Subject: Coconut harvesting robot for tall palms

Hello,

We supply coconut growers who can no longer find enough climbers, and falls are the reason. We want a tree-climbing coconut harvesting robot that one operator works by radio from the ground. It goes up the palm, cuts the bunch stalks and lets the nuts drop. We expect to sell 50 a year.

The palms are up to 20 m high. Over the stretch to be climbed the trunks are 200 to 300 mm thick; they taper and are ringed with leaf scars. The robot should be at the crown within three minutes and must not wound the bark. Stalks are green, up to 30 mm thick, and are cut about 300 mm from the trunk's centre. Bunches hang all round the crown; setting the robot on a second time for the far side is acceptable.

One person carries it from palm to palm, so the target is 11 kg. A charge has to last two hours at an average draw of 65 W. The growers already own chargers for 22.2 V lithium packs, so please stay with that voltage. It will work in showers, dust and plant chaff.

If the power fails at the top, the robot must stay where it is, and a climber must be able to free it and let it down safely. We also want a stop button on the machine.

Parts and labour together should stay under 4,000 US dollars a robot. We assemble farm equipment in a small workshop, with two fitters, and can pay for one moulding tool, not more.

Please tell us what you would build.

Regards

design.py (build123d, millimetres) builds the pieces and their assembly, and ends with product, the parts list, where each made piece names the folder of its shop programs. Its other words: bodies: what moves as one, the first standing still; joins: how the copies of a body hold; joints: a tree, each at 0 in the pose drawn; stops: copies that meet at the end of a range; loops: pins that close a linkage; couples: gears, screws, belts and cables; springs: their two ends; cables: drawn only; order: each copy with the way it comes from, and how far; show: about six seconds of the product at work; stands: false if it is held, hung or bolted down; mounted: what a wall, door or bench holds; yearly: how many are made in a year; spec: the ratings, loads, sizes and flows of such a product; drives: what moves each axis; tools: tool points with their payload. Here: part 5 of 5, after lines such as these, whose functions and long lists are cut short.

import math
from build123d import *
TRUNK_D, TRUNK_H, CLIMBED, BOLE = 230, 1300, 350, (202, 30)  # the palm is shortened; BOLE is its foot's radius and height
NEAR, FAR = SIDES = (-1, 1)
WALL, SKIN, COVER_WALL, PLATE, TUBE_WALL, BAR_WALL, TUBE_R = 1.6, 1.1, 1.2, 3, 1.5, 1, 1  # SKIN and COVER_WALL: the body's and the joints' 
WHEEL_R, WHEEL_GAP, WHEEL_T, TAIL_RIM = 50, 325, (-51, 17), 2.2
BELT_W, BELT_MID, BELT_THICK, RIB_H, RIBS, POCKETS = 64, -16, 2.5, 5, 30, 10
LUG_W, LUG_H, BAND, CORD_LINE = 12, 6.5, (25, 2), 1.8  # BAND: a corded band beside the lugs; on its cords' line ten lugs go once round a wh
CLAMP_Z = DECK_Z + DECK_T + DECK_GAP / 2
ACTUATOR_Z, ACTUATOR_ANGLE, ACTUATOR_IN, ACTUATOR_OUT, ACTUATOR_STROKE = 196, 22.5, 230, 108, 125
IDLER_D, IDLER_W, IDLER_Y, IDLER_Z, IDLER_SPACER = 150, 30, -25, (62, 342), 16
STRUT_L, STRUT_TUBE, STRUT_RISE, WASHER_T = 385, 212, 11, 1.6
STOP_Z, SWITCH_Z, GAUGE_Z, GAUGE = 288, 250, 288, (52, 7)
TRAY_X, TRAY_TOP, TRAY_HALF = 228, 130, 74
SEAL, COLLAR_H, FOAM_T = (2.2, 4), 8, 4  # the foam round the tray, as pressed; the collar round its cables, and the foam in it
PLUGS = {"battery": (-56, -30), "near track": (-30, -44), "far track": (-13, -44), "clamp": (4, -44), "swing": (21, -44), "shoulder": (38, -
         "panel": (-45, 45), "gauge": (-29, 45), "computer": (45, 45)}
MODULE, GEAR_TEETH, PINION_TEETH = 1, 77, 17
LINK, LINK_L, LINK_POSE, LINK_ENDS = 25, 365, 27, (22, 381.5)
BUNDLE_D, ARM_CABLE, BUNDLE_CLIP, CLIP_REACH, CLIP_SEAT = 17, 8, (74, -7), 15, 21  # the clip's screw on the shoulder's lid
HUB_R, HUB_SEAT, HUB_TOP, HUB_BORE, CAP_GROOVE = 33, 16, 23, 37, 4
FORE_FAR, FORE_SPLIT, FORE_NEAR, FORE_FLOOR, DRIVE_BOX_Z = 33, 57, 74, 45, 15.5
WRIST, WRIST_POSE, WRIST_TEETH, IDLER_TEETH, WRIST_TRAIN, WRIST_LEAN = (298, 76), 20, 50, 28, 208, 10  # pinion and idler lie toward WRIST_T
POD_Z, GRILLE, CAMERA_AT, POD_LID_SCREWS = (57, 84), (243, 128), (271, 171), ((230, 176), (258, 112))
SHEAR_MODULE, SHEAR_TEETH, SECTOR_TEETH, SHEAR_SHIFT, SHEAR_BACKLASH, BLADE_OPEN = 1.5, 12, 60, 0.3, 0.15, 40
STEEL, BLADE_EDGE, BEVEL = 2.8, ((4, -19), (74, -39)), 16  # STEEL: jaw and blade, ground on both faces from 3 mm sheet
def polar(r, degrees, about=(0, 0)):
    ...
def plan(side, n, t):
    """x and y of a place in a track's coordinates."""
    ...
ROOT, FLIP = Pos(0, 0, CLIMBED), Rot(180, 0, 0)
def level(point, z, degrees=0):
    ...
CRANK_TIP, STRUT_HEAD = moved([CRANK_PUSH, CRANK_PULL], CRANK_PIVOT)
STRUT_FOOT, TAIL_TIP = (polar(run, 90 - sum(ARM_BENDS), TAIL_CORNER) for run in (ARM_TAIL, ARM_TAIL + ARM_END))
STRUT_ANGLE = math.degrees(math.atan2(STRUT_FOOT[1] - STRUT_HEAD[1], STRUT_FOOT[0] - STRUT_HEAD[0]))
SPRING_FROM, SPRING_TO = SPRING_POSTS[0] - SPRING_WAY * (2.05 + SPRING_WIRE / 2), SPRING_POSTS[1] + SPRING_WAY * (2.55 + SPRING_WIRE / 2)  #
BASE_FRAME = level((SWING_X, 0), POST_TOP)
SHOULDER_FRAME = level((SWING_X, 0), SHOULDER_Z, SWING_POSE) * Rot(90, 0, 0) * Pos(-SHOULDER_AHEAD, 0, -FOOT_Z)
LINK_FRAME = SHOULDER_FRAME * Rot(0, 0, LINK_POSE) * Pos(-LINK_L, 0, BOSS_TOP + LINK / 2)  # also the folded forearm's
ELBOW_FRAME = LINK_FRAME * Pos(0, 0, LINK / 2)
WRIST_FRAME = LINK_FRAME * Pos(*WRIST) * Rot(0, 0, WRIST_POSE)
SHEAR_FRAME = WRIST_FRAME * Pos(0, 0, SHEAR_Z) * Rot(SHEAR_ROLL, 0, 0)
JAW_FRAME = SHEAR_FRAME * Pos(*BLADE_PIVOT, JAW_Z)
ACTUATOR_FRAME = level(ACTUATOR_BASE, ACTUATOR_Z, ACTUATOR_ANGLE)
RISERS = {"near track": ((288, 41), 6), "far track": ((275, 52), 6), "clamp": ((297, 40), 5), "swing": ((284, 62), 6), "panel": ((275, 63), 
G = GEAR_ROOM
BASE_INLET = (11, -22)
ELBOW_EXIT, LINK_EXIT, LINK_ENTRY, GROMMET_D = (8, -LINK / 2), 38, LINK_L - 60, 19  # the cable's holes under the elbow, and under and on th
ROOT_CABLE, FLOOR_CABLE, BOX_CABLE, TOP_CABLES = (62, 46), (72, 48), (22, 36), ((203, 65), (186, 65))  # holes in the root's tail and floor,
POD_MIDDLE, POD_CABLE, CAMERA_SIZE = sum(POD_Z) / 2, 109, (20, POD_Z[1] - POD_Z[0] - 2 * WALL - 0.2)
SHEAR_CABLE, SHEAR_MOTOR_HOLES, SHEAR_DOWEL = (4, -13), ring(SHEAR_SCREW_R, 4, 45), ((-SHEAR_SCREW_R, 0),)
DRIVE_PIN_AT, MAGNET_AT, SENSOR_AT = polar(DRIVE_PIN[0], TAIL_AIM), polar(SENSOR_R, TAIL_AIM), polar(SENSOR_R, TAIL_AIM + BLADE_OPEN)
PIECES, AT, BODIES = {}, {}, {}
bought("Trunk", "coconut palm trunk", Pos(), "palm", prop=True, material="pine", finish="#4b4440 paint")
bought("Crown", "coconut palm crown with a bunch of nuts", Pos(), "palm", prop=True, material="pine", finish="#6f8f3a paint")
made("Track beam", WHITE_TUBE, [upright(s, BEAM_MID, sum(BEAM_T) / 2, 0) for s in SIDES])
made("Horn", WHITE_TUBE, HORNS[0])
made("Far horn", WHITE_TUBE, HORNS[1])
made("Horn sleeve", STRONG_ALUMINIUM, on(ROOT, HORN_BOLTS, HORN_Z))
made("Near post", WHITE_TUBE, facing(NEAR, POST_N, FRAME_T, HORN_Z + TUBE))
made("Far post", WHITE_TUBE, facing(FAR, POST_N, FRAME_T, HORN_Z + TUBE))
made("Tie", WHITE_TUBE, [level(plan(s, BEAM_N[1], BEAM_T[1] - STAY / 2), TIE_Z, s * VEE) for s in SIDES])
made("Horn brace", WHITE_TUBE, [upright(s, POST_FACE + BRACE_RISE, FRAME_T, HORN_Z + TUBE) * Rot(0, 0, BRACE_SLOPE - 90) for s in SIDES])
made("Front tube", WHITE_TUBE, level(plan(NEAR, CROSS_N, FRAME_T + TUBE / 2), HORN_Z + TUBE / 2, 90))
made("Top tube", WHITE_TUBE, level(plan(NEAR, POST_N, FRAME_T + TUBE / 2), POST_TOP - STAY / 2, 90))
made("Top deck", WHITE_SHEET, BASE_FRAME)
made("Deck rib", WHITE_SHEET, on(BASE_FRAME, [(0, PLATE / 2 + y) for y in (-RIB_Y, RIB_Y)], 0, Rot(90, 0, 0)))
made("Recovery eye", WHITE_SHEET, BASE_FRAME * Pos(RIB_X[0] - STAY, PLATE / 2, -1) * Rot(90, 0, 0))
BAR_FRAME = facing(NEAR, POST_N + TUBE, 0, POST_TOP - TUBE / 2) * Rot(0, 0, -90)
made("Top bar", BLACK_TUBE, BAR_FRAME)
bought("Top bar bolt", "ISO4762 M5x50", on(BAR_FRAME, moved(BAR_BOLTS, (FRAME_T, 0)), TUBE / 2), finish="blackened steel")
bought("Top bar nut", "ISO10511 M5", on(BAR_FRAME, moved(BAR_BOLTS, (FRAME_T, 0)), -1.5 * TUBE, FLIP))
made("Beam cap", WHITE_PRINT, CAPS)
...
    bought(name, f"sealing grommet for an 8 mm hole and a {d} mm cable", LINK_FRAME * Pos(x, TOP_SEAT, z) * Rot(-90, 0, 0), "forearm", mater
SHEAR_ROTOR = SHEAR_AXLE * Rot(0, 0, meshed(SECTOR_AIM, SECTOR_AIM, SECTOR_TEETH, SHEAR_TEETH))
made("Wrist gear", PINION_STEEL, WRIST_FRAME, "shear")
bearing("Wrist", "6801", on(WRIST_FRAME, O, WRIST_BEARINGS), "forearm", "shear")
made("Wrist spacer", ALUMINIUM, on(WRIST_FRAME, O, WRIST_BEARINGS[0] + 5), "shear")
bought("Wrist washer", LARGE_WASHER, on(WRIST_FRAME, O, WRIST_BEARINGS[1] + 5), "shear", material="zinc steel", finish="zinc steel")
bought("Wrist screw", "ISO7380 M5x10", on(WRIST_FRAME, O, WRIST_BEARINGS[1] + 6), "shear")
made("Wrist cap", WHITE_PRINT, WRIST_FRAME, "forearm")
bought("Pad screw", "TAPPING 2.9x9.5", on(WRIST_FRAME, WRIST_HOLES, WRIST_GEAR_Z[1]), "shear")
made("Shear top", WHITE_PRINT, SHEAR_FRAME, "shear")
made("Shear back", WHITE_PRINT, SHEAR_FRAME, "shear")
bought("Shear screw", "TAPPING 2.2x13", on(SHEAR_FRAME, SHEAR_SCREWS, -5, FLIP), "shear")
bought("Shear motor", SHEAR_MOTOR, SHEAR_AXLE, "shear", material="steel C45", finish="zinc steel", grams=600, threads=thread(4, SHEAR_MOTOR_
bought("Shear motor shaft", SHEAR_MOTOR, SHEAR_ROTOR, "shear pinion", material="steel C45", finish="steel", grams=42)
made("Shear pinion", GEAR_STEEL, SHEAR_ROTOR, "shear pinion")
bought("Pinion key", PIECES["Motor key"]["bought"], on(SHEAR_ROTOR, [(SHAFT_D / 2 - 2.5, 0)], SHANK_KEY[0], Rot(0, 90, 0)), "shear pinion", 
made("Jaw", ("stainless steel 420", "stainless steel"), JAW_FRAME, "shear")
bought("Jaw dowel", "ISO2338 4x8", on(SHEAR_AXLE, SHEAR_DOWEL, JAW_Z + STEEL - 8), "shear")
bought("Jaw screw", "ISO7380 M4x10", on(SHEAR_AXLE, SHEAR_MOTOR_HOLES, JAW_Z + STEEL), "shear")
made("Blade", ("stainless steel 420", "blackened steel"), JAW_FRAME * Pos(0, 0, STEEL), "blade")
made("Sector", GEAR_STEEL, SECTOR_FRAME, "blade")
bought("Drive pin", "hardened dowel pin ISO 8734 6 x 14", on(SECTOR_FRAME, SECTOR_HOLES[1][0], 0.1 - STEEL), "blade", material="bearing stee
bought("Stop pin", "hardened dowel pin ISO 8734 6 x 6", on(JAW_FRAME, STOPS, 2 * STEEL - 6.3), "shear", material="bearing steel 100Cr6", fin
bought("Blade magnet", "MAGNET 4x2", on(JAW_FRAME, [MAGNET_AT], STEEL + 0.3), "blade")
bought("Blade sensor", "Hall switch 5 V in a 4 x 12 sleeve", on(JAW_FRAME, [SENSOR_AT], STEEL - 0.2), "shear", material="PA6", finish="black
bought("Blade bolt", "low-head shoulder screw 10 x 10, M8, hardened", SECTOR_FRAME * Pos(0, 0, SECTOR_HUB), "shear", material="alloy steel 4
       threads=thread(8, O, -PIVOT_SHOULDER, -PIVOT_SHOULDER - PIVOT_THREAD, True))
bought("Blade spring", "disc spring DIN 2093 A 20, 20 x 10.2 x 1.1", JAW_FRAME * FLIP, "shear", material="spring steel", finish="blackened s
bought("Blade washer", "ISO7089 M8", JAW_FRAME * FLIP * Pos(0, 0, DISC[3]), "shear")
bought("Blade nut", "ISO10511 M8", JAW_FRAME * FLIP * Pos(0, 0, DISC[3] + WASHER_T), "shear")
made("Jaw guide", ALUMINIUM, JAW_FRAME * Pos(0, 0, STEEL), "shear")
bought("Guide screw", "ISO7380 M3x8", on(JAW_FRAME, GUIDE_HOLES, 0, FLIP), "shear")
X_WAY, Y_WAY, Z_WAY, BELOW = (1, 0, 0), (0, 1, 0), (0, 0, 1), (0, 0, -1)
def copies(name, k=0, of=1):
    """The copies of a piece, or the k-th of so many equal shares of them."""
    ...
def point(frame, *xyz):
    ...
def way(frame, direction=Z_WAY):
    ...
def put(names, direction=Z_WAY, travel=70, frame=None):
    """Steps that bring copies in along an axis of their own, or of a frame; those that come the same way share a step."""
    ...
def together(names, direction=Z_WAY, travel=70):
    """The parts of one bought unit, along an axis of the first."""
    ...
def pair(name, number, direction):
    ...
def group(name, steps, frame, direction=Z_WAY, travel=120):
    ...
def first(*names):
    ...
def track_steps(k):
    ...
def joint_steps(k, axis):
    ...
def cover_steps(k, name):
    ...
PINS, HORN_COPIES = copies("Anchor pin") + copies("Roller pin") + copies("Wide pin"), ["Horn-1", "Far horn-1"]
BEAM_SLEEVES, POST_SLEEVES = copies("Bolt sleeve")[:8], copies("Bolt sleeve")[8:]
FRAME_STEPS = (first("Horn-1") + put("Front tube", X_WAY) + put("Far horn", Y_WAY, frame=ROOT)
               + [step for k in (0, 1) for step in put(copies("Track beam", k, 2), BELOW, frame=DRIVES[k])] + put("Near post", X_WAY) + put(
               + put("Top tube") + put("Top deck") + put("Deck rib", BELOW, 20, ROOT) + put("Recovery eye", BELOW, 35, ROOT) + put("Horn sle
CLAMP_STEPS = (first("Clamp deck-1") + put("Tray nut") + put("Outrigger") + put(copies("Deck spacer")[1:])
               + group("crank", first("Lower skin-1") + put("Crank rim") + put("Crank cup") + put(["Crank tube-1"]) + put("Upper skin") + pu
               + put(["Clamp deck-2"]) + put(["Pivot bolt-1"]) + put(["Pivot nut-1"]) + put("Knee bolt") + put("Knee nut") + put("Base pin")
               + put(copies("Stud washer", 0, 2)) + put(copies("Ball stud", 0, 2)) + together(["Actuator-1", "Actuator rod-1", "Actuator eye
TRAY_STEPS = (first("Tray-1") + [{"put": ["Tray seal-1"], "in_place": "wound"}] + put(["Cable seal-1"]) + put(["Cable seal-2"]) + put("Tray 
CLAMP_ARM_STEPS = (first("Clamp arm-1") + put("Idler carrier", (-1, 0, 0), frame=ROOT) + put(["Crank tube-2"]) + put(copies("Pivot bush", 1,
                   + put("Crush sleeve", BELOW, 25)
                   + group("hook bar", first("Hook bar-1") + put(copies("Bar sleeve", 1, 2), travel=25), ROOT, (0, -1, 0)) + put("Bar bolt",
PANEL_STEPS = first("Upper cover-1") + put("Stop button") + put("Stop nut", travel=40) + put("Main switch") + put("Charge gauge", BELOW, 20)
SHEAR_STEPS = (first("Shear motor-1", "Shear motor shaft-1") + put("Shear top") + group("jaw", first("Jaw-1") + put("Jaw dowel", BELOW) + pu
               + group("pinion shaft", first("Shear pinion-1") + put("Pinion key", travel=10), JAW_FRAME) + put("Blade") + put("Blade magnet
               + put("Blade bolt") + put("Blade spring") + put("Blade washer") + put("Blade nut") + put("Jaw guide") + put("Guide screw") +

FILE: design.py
FOREARM_STEPS = (first("Forearm body-1") + put("Wrist shroud", X_WAY) + together(["Elbow socket-1", "Elbow plug-1"]) + put("Shear driver") + put("Wrist driver") + put("Driver screw")
                 + group("wrist drive", first("Wrist motor-1", "Wrist motor shaft-1") + put("Wrist plate") + put("Wrist motor screw") + put("Wrist pinion"), LINK_FRAME) + put("Plate screw") + put("Idler pin") + put("Wrist idler") + put("Wrist gear")
                 + group("shear", SHEAR_STEPS, LINK_FRAME, BELOW) + put("Pad screw")
                 + group("forearm shell", first("Forearm shell-1") + pair("Wrist", 1, BELOW) + put("Wrist spacer") + pair("Wrist", 2, Z_WAY) + put("Shear grommet", travel=15) + put("Camera grommet", travel=15), LINK_FRAME) + put("Root lid") + put("Shell screw") + put("Box screw") + put("Wrist washer") + put("Wrist screw") + put("Wrist cap")
                 + put("Hatch", travel=20) + put("Hatch screw", travel=20)
                 + group("pod", first("Camera pod-1") + put("Camera", BELOW) + put("Pod lid", BELOW) + put("Pod lid screw"), LINK_FRAME) + put("Pod screw"))
TUBE_STEPS = (first("Upper link-1") + put("Link sleeve", BELOW, 30) + put("Link block", X_WAY, 45) + put("Link dowel", BELOW, 20) + put("Side grommet", travel=10))
LINK_STEPS = first("Elbow plate-1") + joint_steps(2, "Elbow") + group("link tube", TUBE_STEPS, LINK_FRAME, BELOW) + put("Elbow bolt") + put("Elbow nut") + cover_steps(2, "Elbow")
ORDER = (FRAME_STEPS + joint_steps(0, "Swing") + cover_steps(0, "Base")
         + put(PINS, BELOW) + put("Pin clip", (-1, 0, 0), 12) + put("Narrow roller", BELOW) + put(copies("Roller clip")[:4], (-1, 0, 0), 15)
         + track_steps(0) + track_steps(1) + put(copies("Roller clip")[4:], (-1, 0, 0), 15)
         + [{"group": "clamp", "steps": CLAMP_STEPS}, {"put": ["@clamp"], "path": [[0, 0, -2], [14, 0, 0], [0, 0, -450]]}]
         + [{"put": nuts, "path": [[*plan(side, -105, 0), 0], [0, 0, 450]]} for side, nuts in zip(SIDES, (copies("Horn nut")[:2], ["Horn nut-3"]))]
         + [{"put": ["Horn nut-4"], "from": [*plan(FAR, 0, -1), 0], "travel": 40}, {"put": copies("Horn bolt")[:3], "path": [[0, 0, -70], [300, 0, 0]]}, {"put": ["Horn bolt-4"], "path": [[0, 0, -450]]}]
         + put("Shield", travel=200) + put("Shield screw", travel=15)
         + group("tray", TRAY_STEPS, ROOT, BELOW, 220) + put("Tray bolt")
         + group("turret", first("Shoulder bracket-1") + joint_steps(1, "Shoulder") + cover_steps(1, "Shoulder"), ROOT) + put("Foot screw")
         + group("upper link", LINK_STEPS, LINK_FRAME) + put("Link screw") + put("Link hub") + put("Dome screw") + put("Bundle clip", travel=20) + put("Clip screw", travel=20)
         + group("forearm", FOREARM_STEPS, LINK_FRAME) + put("Hub plate") + put("Forearm hub screw") + put("Hub cap", travel=15)
         # The arm's cable is laid down to the main board before the covers close.
         + group("lower cover", first("Lower cover-1") + put("Charge socket") + put("Charge nut", travel=30), ROOT, BELOW, 240) + put("Cover screw", travel=15) + put("Lug screw")
         + group("upper cover", PANEL_STEPS, ROOT, X_WAY, 160) + put("Post screw", travel=15)
         + group("top bar", first("Top bar-1") + put(copies("Bar sleeve", 0, 2), BELOW, 25), BAR_FRAME, travel=70) + put("Top bar bolt") + put("Top bar nut", travel=15)
         # The robot is built off the tree, and is set on a trunk with its clamp open and its spring parked on the hook bar
         + put("Trunk", (-1, 0, 0), 450) + put("Crown") + group("clamp arm", CLAMP_ARM_STEPS, ROOT, (-1, 0, 0), 200) + put(["Pivot bolt-2"]) + put(["Pivot nut-2"])
         + [step for k in (0, 1) for step in together(copies("Strut tube", k, 2) + copies("Strut rod", k, 2), travel=20)]
         + put("Spring", frame=ROOT) + put("Anchor washer", travel=15) + put("Anchor screw", travel=25) + put("Anchor nut", travel=12) + put(["Hook nut-2"]))


# ---------------------------------------------------------------- joints and drives
def hinge(name, parent, child, frame, direction=Z_WAY, **more):
    return {"name": name, "type": "hinge", "on": parent, "moves": child, "at": point(frame, 0, 0, 0), "axis": way(frame, direction), **more}


CLIMB = [BOLE[1] - CLIMBED + WHEEL_R + BELT_THICK + RIB_H, 510]  # from the foot to the bunch
RATIO = GEAR_TEETH / PINION_TEETH
STRUTS_OUT = math.floor(STRUT_L - math.dist(STRUT_HEAD, STRUT_FOOT))
TRACKS = ["near track", "far track"]
ARM_AXES = ["swing", "shoulder", "elbow"]

MOVING = (
    [{"name": "climb", "type": "slide", "on": "palm", "moves": "frame", "at": [0, 0, CLIMBED], "axis": [0, 0, 1], "range": CLIMB, "holds_by": ["Track belt-1", "Trunk-1"]}]  # both tracks grip and roll on the bark, to 20 m
    + [hinge(TRACKS[k], "frame", DRIVE_BODIES[k], DRIVES[k]) for k in (0, 1)] + [hinge(TAIL_BODIES[k], "frame", TAIL_BODIES[k], TAILS[k]) for k in (0, 1)]
    + [hinge(body, "frame", body, pin) for body, pin in zip(ROLLER_BODIES, NARROW_PINS + WIDE_PINS)]
    + [hinge("actuator", "frame", "actuator", ACTUATOR_FRAME),
       # The clamp closes on trunks of 200 to 350 mm. Once the idlers meet the bark, which the actuator's current shows, the rest of its stroke shortens the struts.
       # As drawn they are 46 mm in, and keep the grip while the trunk tapers to 180 mm; the controller closes further as it climbs, at most to the end switch.
       {"name": "clamp", "type": "slide", "on": "actuator", "moves": "actuator rod", "at": point(ACTUATOR_FRAME, ACTUATOR_IN, 0, 0), "axis": way(ACTUATOR_FRAME, X_WAY), "range": [-ACTUATOR_OUT, ACTUATOR_STROKE - ACTUATOR_OUT], "after": {"struts": STRUTS_OUT}},
       {"name": "struts", "type": "slide", "on": "strut tubes", "moves": "strut rods", "at": point(ROOT, *STRUT_HEAD, CLAMP_Z), "axis": [*polar(1, STRUT_ANGLE), 0], "range": [-25, STRUTS_OUT], "after": {"clamp": -37}, "holds_by": "load"},  # the part of their 150 mm that is used
       hinge("crank", "frame", "crank", CRANK_FRAME), hinge("strut heads", "crank", "strut tubes", level(STRUT_HEAD, CLAMP_Z)), hinge("clamp arm", "frame", "clamp arm", ARM_FRAME)]
    + [hinge(body, "clamp arm", body, axle) for body, axle in zip(IDLER_BODIES, IDLERS)]
    + [hinge("swing", "frame", "turret", BASE_FRAME, range=[0, 240], after={"climb": -240, "shoulder": 25, "elbow": 40}), hinge("shoulder", "turret", "upper link", SHOULDER_FRAME, BELOW, range=[0, 150], after={"swing": 12, "elbow": 70}),
       hinge("elbow", "upper link", "forearm", ELBOW_FRAME, range=[0, 160]), hinge("wrist", "forearm", "shear", WRIST_FRAME, range=[-110, 70], after={"elbow": 40}),
       hinge("blade", "shear", "blade", JAW_FRAME, range=[0, BLADE_OPEN])]
    + [hinge(PINIONS[k], FIXED[k], PINIONS[k], ROTORS[k], BELOW if k == 1 else Z_WAY) for k in range(3)]
    + [hinge("wrist idler", "forearm", "wrist idler", AT["Wrist idler"][0]), hinge("wrist pinion", "forearm", "wrist pinion", WRIST_ROTOR), hinge("shear pinion", "shear", "shear pinion", SHEAR_ROTOR)])
COUPLES = (
    [{"follows": TAIL_BODIES[k], "drive": TRACKS[k], "between": [f"Tail wheel-{k + 1}", f"Drive wheel-{k + 1}"], "belt": f"Track belt-{k + 1}"} for k in (0, 1)]
    + [{"follows": PINIONS[k], "drive": ARM_AXES[k], "ratio": -RATIO, "between": [f"Joint pinion-{k + 1}", GEAR_COPIES[k]]} for k in range(3)]
    + [{"follows": "wrist idler", "drive": "wrist", "ratio": -WRIST_TEETH / IDLER_TEETH, "between": ["Wrist idler-1", "Wrist gear-1"]},
       {"follows": "wrist pinion", "drive": "wrist idler", "ratio": -IDLER_TEETH / PINION_TEETH, "between": ["Wrist pinion-1", "Wrist idler-1"]},
       {"follows": "shear pinion", "drive": "blade", "ratio": -SECTOR_TEETH / SHEAR_TEETH, "between": ["Shear pinion-1", "Sector-1"]}])
POWERED = (  # each brake is a worm or lead screw that locks itself
    [{"joint": TRACKS[k], "by": [f"Track motor-{k + 1}", f"Track motor output-{k + 1}"], "rated": 7, "peak": 10, "speed": 180, "brake": True} for k in (0, 1)]
    + [{"joint": "clamp", "by": ["Actuator-1", "Actuator rod-1"], "rated": 1500, "peak": 1800, "speed": 12, "brake": True},
       {"joint": "swing", "by": ["Swing motor-1", "Swing motor shaft-1"], "rated": 7.7, "peak": 15, "speed": 39, "brake": True},
       {"joint": "shoulder", "by": ["Shoulder motor-1", "Shoulder motor shaft-1"], "rated": 17, "peak": 30, "speed": 13, "brake": True},
       {"joint": "elbow", "by": ["Elbow motor-1", "Elbow motor shaft-1"], "rated": 7.7, "peak": 15, "speed": 39, "brake": True},
       {"joint": "wrist", "by": ["Wrist motor-1", "Wrist motor shaft-1"], "rated": 2.1, "peak": 3.5, "speed": 51, "brake": True},
       {"joint": "blade", "by": ["Shear motor-1", "Shear motor shaft-1"], "rated": 80, "peak": 120, "speed": 60}])
WELDS = ([["Front tube-1", tube] for tube in HORN_COPIES] + [["Top tube-1", "Near post-1"], ["Top tube-1", "Far post-1"], ["Top deck-1", "Top tube-1"], ["Recovery eye-1", "Top tube-1"], ["Idler carrier-1", "Clamp arm-1"]]
         + [[rib, other] for rib in copies("Deck rib") for other in ("Top deck-1", "Top tube-1")]
         + [tubes for k, post, tube in zip((1, 2), ("Near post-1", "Far post-1"), HORN_COPIES) for tubes in ([tube, f"Track beam-{k}"], [post, tube], [f"Tie-{k}", f"Track beam-{k}"], [f"Tie-{k}", post], [f"Horn brace-{k}", tube], [f"Horn brace-{k}", post])])


def climbed(height):
    """The tracks' and idlers' turn for that much climb."""
    turn, idle = (math.degrees(height / r) for r in (WHEEL_R + CORD_LINE, IDLER_D / 2))
    return {"climb": height, "near track": -turn, "far track": turn, "lower idler": idle, "upper idler": idle}


PARKED = {"swing": 25, "shoulder": 35, "elbow": 0, "wrist": 0}  # for setting on and climbing: the folded arm clears the top bar and the thickest trunk
READY = {"swing": 128.6, "shoulder": 66, "elbow": 37, "wrist": -14.6}  # the open shear before the stalk


def each(inner, outer, how):
    """Joins the copies of one piece to those of another, in equal shares."""
    a, b = (copies(n) if isinstance(n, str) else n for n in (inner, outer))
    return [[copy, b[k * len(b) // len(a)], how] for k, copy in enumerate(a)]


# Inserts are melted in, and clinch nuts clinched; a pinion's flat or key drives it, and retaining compound keeps it on; every
# screw in a metal thread without a lock nut, and the tail axles' nuts, go in with thread locker; all gears are greased
JOINS = ([[*tubes, "weld"] for tubes in WELDS]
         + each("Spindle bearing", "Spindle housing", "press") + each("Tail bearing", "Tail wheel", "press") + each("Idler bearing", "Idler hub", "press") + each("Joint bearing", "Joint sleeve", "press")
         + each("Wrist bearing", "Forearm shell", "press") + each("Pivot bush", "Crank tube", "press") + each("Cap insert", "Beam cap", "press") + each("Tray insert", "Tray", "press")
         + [[belt, cord, how] for cord, belt, how in each("Belt cord", "Track belt", "overmould")] + each("Camera grommet", "Forearm shell", "press") + each("Shear grommet", "Forearm shell", "press") + each("Side grommet", "Upper link", "snap")
         + each("Tray nut", ["Clamp deck-1"], "press") + each("Hub cap", ["Link hub-1", "Forearm body-1"], "snap") + each("Wrist shroud", "Forearm body", "glue") + each("Wrist cap", "Forearm shell", "snap")
         + each("Joint pinion", [f"{axis.title()} motor shaft-1" for axis in ARM_AXES], "glue") + each("Shear pinion", "Shear motor shaft", "glue") + each("Wrist pinion", "Wrist motor shaft", "glue") + each("Idler pin", "Forearm body", "press") + each("Magnet", "Magnet screw", "glue") + each("Charge gauge", "Upper cover", "glue")
         + each("Joint dowel", "Joint gear", "press") + each("Link dowel", "Link block", "press") + each("Joint seal", ["Base lid-1", "Shoulder lid-1", "Elbow lid-1"], "press") + each("Drive pin", "Sector", "press") + each("Stop pin", "Jaw", "press") + each("Jaw dowel", "Jaw", "press") + each("Blade magnet", "Blade", "glue") + each("Blade sensor", "Jaw", "glue")
         + each("Horn sleeve", HORN_COPIES, "glue") + each(BEAM_SLEEVES, "Track beam", "glue") + each(POST_SLEEVES, "Near post", "glue") + each("Bar sleeve", ["Top bar-1", "Hook bar-1"], "glue")
         + each("Crush sleeve", "Idler carrier", "glue") + each("Link sleeve", "Upper link", "glue") + each("Link block", "Upper link", "glue") + [["Crank tube-2", "Clamp arm-1", "glue"], ["Anchor pin-1", "Track beam-1", "glue"]]
         + each("Tray seal", "Tray", "glue") + each("Cable seal", "Tray", "glue") + each("Elbow socket", "Forearm body", "glue")
         + [[f"{a}-1", f"{b}-1", "glue"] for a in ("Crank rim", "Crank tube") for b in ("Lower skin", "Upper skin")]
         + each("Pin clip", PINS, "snap") + each("Roller clip", PINS, "snap") + each("Actuator clip", ["Base pin-1", "Tip pin-1"], "snap") + each("Main switch", "Upper cover", "snap"))


# ---------------------------------------------------------------- cables
def cable(d, *runs, finish="black rubber"):
    """Each run is a body, a frame and points in it."""
    stops = [(body, (frame * Pos(*p)).position) for body, frame, *points in runs for p in points]
    heading = lambda k: sum(((b[1] - a[1]).normalized() for a, b in zip(stops[max(k - 1, 0):k + 1], stops[max(k - 1, 0) + 1:k + 2])), Vector()).normalized()
    return {"d": d, "finish": finish, "through": [[body, [round(v, 2) for v in p], [round(v, 3) for v in heading(k)]] for k, (body, p) in enumerate(stops)]}


def plug(name, out=14):
    return "frame", BOARD_FRAME, (*PLUGS[name], 10), (*PLUGS[name], 10 + out)


def riser(name, low=85, high=205):
    """Straight up through the tray's collar, and behind the clamp decks."""
    return "frame", ROOT, *((*RISERS[name][0], z) for z in (low, TRAY_TOP - 8, TRAY_TOP + COLLAR_H, high))


BUNDLE_FOOT = (*RISERS["arm"][0], 95)  # the arm's, the shoulder's and the camera's leads go into one sleeve here
BUNDLE_END, OVER_DOME = (62, BUNDLE_CLIP[1] - CLIP_REACH, CLIP_SEAT + BUNDLE_D / 2 - 1), HUB_R + ARM_CABLE / 2 + 1  # the sleeve ends just past its clip on the turret
ELBOW_BRANCH = (62, 0)  # in the upper link, the elbow's lead leaves the arm's cable
WIRING = [
    cable(6, ("frame", BATTERY_FRAME, (44, 20, 4), (44, 22, 10)), ("frame", ROOT, (170, -46, 37), (180, -60, 51), (206, -80, 50), (232, -86, 46), (262, -80, 38), (272, -64, 33)), ("frame", BOARD_FRAME, (*PLUGS["battery"], 22), (*PLUGS["battery"], 14))),
    cable(4, plug("computer", 6), ("frame", ROOT, (258, 62, 104), (248, 80, 98), (226, 82, 90), (208, 72, 84)), ("frame", COMPUTER_FRAME, (-50, 0, 8), (-42.5, 0, 1.6))),
    cable(6, plug("near track"), ("frame", ROOT, (284, 0, 40)), riser("near track"), ("frame", ROOT, (276, 20, 230), (244, -34, 232), (216, -66, 230), (200.5, -73, 230))),
    cable(6, plug("far track"), ("frame", ROOT, (274, 20, 45)), riser("far track"), ("frame", ROOT, (262, 56, 228), (236, 66, 230), (216, 71, 230), (200.5, 73, 230))),
    cable(5, plug("clamp"), ("frame", ROOT, (292, 20, 42)), riser("clamp", high=172), ("actuator", ACTUATOR_FRAME, (116, 47, -7), (100, 44, -7))),
    cable(6, plug("swing"), ("frame", ROOT, (274, 30, 42)), riser("swing", high=150), ("frame", ROOT, (283, 75, 184), (263, 107, 212), (254, 121, 260), (255, 122, 340), (262, 106, 377), (284, 73, 375), (311, 45, 363), (330, 16, 366), (338, 6, 388),
                             (335, 30, 409), (318, 64, 416), (286, 76, 414)),
          ("frame", BASE_FRAME, (BASE_INLET[0], 52, BASE_INLET[1]), (15, 28, -20), (18.5, 2, -17), (16, -24, -18), (9, -52, -18), (11, -73, -19), (22, -79, -16.5), (32.2, -78, -16.5)), finish="#24489a rubber"),
    cable(3, ("frame", BASE_FRAME, (16, -24, -19), (12, -33, -27), (11, -28, -35), (15, -12, -35), (8.5, -3.1, -35))),
    cable(6, plug("shoulder"), ("frame", ROOT, (281, 50, 45), (291, 53, 70), BUNDLE_FOOT)),
    cable(5, ("turret", SHOULDER_FRAME, (*BUNDLE_END[:2], BUNDLE_END[2] - 5), (96, -24, 23), (116, -30, 14), (126, -33, -2), (120, -30, -15), (104, -25, -17), (96, -19, -17), (93.5, -12, -16.5))),
    cable(3, ("turret", SHOULDER_FRAME, (100, -23, -18), (88, -26, -28), (68, -20, -34), (40, -4, -35), (20, 6, -35), (7.8, 4.5, -35))),
    cable(4, ("frame", BATTERY_FRAME, (-44, 20, 4), (-44, 22, 10)), ("frame", ROOT, (170, 46, 37), (180, 62, 51), (208, 84, 52), (250, 90, 46)), ("frame", CHARGE_FRAME, (4, 0, -32), (0, 0, -16))),
    cable(5, plug("panel", 8), ("frame", ROOT, (268, -25, 104), (272, 30, 98)), riser("panel", 110), ("frame", ROOT, (274, 52, 250)), ("frame", PANEL_FRAME, (0, STOP_Z - 8, -48), (0, STOP_Z, -34))),
    cable(3, ("frame", PANEL_FRAME, (-4, STOP_Z - 4, -34), (-7, STOP_Z - 14, -42), (-6, SWITCH_Z + 8, -36), (0, SWITCH_Z, -25), (0, SWITCH_Z, -17))),
    cable(3, plug("gauge", 8), ("frame", ROOT, (285, -10, 108), (302, 30, 106)), riser("gauge", 114), ("frame", ROOT, (306, 20, 262)), ("frame", BACK_FRAME, (0, GAUGE_Z, -18), (0, GAUGE_Z, -SKIN - 5))),
    cable(4, ("frame", COMPUTER_FRAME, (44, 0, 9), (56, 0, 10)), ("frame", ROOT, (216, -76, 78), (232, -84, 72), (262, -72, 68), (296, -20, 56), (306, 36, 54), (303, 55, 72), BUNDLE_FOOT)),
    cable(ARM_CABLE, plug("arm"), ("frame", ROOT, (290, 59, 58), BUNDLE_FOOT)),
    # The bundle hangs free between collar and clip: 600 mm, which reach round to the end of the swing.
    cable(BUNDLE_D, riser("arm", BUNDLE_FOOT[2], 150), ("frame", ROOT, (300, 68, 182), (284, 95, 206), (270, 119, 230), (268, 135, 264), (269, 139, 301), (283, 123, 331), (304, 98, 351), (312, 62, 351), (319, 26, 343), (331, -9, 347),
                                                        (343, -34, 372), (347, -46, 412), (345, -65, 458)),
          ("turret", SHOULDER_FRAME, (101, -25, 28), (BUNDLE_CLIP[0] + 8, *BUNDLE_END[1:]), BUNDLE_END)),
    # Past the clip the arm's cable lies over the dome. It is taut with the link lowest; as the link rises, it unwinds into a free bow above the turret
    cable(ARM_CABLE, ("turret", SHOULDER_FRAME, BUNDLE_END, (45.5, -15, BUNDLE_END[2]), *((*polar(OVER_DOME, angle), BUNDLE_END[2]) for angle in (5, 48))),
          ("upper link", AT["Link hub"][0], *((*polar(OVER_DOME, angle), -3) for angle in (68, 112)), (-32, 30, -2), (-47, 23, -1), (LINK_ENTRY - LINK_L, LINK / 2 - 0.8, 0), (-72, 2.5, 0), (-90, -1, 0), (-120, 0, 0)), ("upper link", LINK_FRAME, (110, 1, 0), (84, 2.5, 0), (*ELBOW_BRANCH, 0))),
    cable(ARM_CABLE, ("upper link", LINK_FRAME, (*ELBOW_BRANCH, 0), (50, -3, 0), (LINK_EXIT, -12, 0), (18, -30, 0), (ELBOW_EXIT[0], -G + 0.5, 0), (-12, -60, -1), (-70, -63, -5), (-120, -71, -12)),
          ("forearm", LINK_FRAME, (-158, -76, -14), (-158, -50, -2), (-118, -12, 18), (-102, 40, 42), (-84, 60, 47), (-68, *ROOT_CABLE)), ("forearm", ELBOW_SOCKET, (-9, -1, 5))),
    cable(ARM_CABLE, ("forearm", ELBOW_SOCKET, (14, 0, 7)), ("forearm", LINK_FRAME, (-18, 64, 45.5), (-6, 63, 46), (40, 64, 47))),
    cable(4, ("upper link", ELBOW_FRAME, (*ELBOW_BRANCH, -LINK / 2), (44, -2, -14), (28, 4, -16), (17, 13, -16), (0, 26, -16), (-20, 38, -16), (-27.6, 52, -16.5), (-27.8, 88, -16.5), (-30, 96, -16.5), (-36.6, 98, -16.5))),
    cable(3, ("upper link", ELBOW_FRAME, (17, 13, -17), (16, 21, -28), (4, 23, -35.5), (-8, 15, -35.5), (-6.4, 6.4, -35))),
    cable(6, ("forearm", LINK_FRAME, (40, 64, 47), (62, 59, 48), (FLOOR_CABLE[0], FORE_FLOOR, FLOOR_CABLE[1]), (76, 14, 44), (86, -6, 40), (108, 6, 37), (124, 20, 36), (135, *BOX_CABLE), (148, 19, 34), (159, 15, 30))),
    cable(3, ("forearm", LINK_FRAME, (162, 24.3, 28), (162, 32, 28), (162, 40, 27))),
    cable(3, ("forearm", LINK_FRAME, (158, 48, 29.5), (158, 45, 38), (162, 36, 41)), ("forearm", WRIST_MOTOR_FRAME, (-72, 0, -12.5))),
    cable(4, ("forearm", LINK_FRAME, (40, 64, 47), (70, 64, 56), (110, 72, 65), (165, 74, 65), (183, 82, 65), (186, 94, 65), (186, 103, 65), (196, POD_CABLE + 5, 63), (222, POD_CABLE, POD_MIDDLE - 4), (234, 122, 68), (245, 158, 70), (254, 171, 70), (CAMERA_AT[0] - 9, CAMERA_AT[1], 70))),
    cable(5, ("forearm", LINK_FRAME, (172, 10, 33.5), (170, 13, 43), (167, 22, 50), (166, 34, 52), (170, 52, 54), (183, 66, 60), (198, 78, 65), (203, 92, 65), (203, 103, 65), (206, 114, 76), (222, 112, 92), (250, 100, 97), (283, 71, 100), (300, 40, 84)),
          ("shear", SHEAR_FRAME, (*SHEAR_CABLE, 44), (*SHEAR_CABLE, 24), (*SHEAR_CABLE, 12.5))),
    cable(2, ("shear", JAW_FRAME, (*SENSOR_AT, STEEL - 12.2), (SENSOR_AT[0] + 1, SENSOR_AT[1], -24)),  # the blade sensor's lead, round the back of the housing
          ("shear", SHEAR_FRAME, (96, -12, -21), (82, -14, -25), (52, -16, -25), (38, -19, -25), (25, -25, -15), (18, -27.5, 0), (11, -24, 19), (6, -17, 34), (*SHEAR_CABLE, 44))),
]

product = {
    "name": "Coconut harvester",
    "yearly": 50,
    "pieces": PIECES,
    "bodies": BODIES,
    "joins": JOINS,
    "joints": MOVING,
    "loops": [{"between": ["actuator rod", "crank"], "at": point(ROOT, *CRANK_TIP, ACTUATOR_Z), "axis": [0, 0, 1]}, {"between": ["strut rods", "clamp arm"], "at": point(ROOT, *STRUT_FOOT, CLAMP_Z), "axis": [0, 0, 1]}],
    "stops": [{"joint": "blade", "at": angle, "between": ["Blade-1", pin]} for angle, pin in zip((0, BLADE_OPEN), copies("Stop pin"))],
    "couples": COUPLES,
    "drives": POWERED,
    "springs": [{"copy": "Spring-1", "from": ["frame", list(SPRING_FROM)], "to": ["clamp arm", list(SPRING_TO)]}],
    "tools": [{"on": "Jaw-1", "at": point(JAW_FRAME, 45, -26, STEEL), "payload_kg": 0.2}],
    # Battery, 22.2 V 30 A, feeds three rails on the main board:
    #   motor rail, 22.2 V 15 A, behind the 15 A fuse F1 and the 16 A relay K1, whose coil the stop button and the controller both open;
    #   arm rail, 22.2 V 7.5 A, from the motor rail through the fuse F3, which blows long before F1: a pinched arm cable leaves tracks and clamp working;
    #   5 V 3 A, straight from the battery through the 3 A fuse F2 and the main switch: computer, radio, camera, and 3.3 V for controller and encoders.
    # To start, the controller switches a resistor on for half a second (Q3, behind the stop button and the resettable fuse F4), and closes K1 only if the motor rail has risen.
    # With K1 open nothing feeds that rail; the controller reads it, and so sees a welded contact. It turns back down at a fifth of the charge.
    # The button's second contact breaks RUN, which puts the track and clamp bridges and the forearm's two drivers to sleep, and which the controller reads.
    # Track motors with their Hall encoders: bridges U1 and U2, 4.8 A each with current signal, by the near and far track leads.
    # Clamp actuator with its potentiometer: bridge U3, 4.8 A with current signal, by the clamp lead. The worms and the actuator's screw hold without power.
    # Swing motor with its angle encoder: bridge U4, 2.5 A stalled, by the blue lead.
    # The arm bundle carries the shoulder and elbow motors (bridges U5, U6, which cut a short off themselves), their encoders with a ground of their own, the camera's
    # USB lead from the computer, and the arm rail, RUN and serial line of the forearm's drivers. From the main board's plug to the elbow's it is one unbroken
    # 8 mm cable, whose crimped contacts are drawn through the link and then clicked into their housings.
    # The shear's driver (7 A, 10 A at peak) feeds its motor by the lead over the wrist, homes the blade on its sensor, counts the motor's Hall pulses, and reports place and current.
    # The wrist's driver (0.6 A) counts its motor's Hall pulses, and stores the count; the worm keeps it true without power.
    # Stop button and main switch share the panel lead; the charge gauge and the computer have their own.
    # The track, clamp and swing leads have six-way plugs with supply, motor and ground on the same pins; every other lead has a plug of its own size.
    # The charge socket leads to the battery's own charge port, behind its protection board.
    # If all power fails aloft, a climber clips a line to the recovery eye and winds the actuator's override back, and the robot is let down on the line.
    "cables": WIRING,
    "order": ORDER,
    "show": [{"move": {"swing": 10, "shoulder": 15}, "seconds": 0.3},
             {"move": PARKED, "seconds": 0.4},
             {"move": {**climbed(-240), "clamp": -75, "struts": STRUTS_OUT}, "seconds": 0.6},
             {"move": {"clamp": 0, "struts": 0}, "seconds": 0.5},
             {"move": climbed(60), "seconds": 1, "steady": True},
             {"move": {"swing": 30, "shoulder": 70, "elbow": 110, "wrist": -40}, "seconds": 0.7},
             {"move": {**READY, "blade": BLADE_OPEN}, "seconds": 1},
             {"move": {"swing": 126.1, "shoulder": 80, "elbow": 40.5, "wrist": -0.5}, "seconds": 0.5},
             {"move": {"blade": 14}, "seconds": 0.4},
             {"move": {"blade": BLADE_OPEN}, "seconds": 0.3},
             {"move": READY, "seconds": 0.4}],
    "stands": False,
    "mounted": ["Trunk-1", "Crown-1"],
    "spec": {"grams": 11000, "volts": 22.2, "watts": 65, "run_hours": 2,  # watts: the mean over a charge
             "loads": [{"joint": "shoulder", "newton_metres": 17}, {"joint": "elbow", "newton_metres": 7.7}, {"joint": "blade", "newton_metres": 80}]},
}
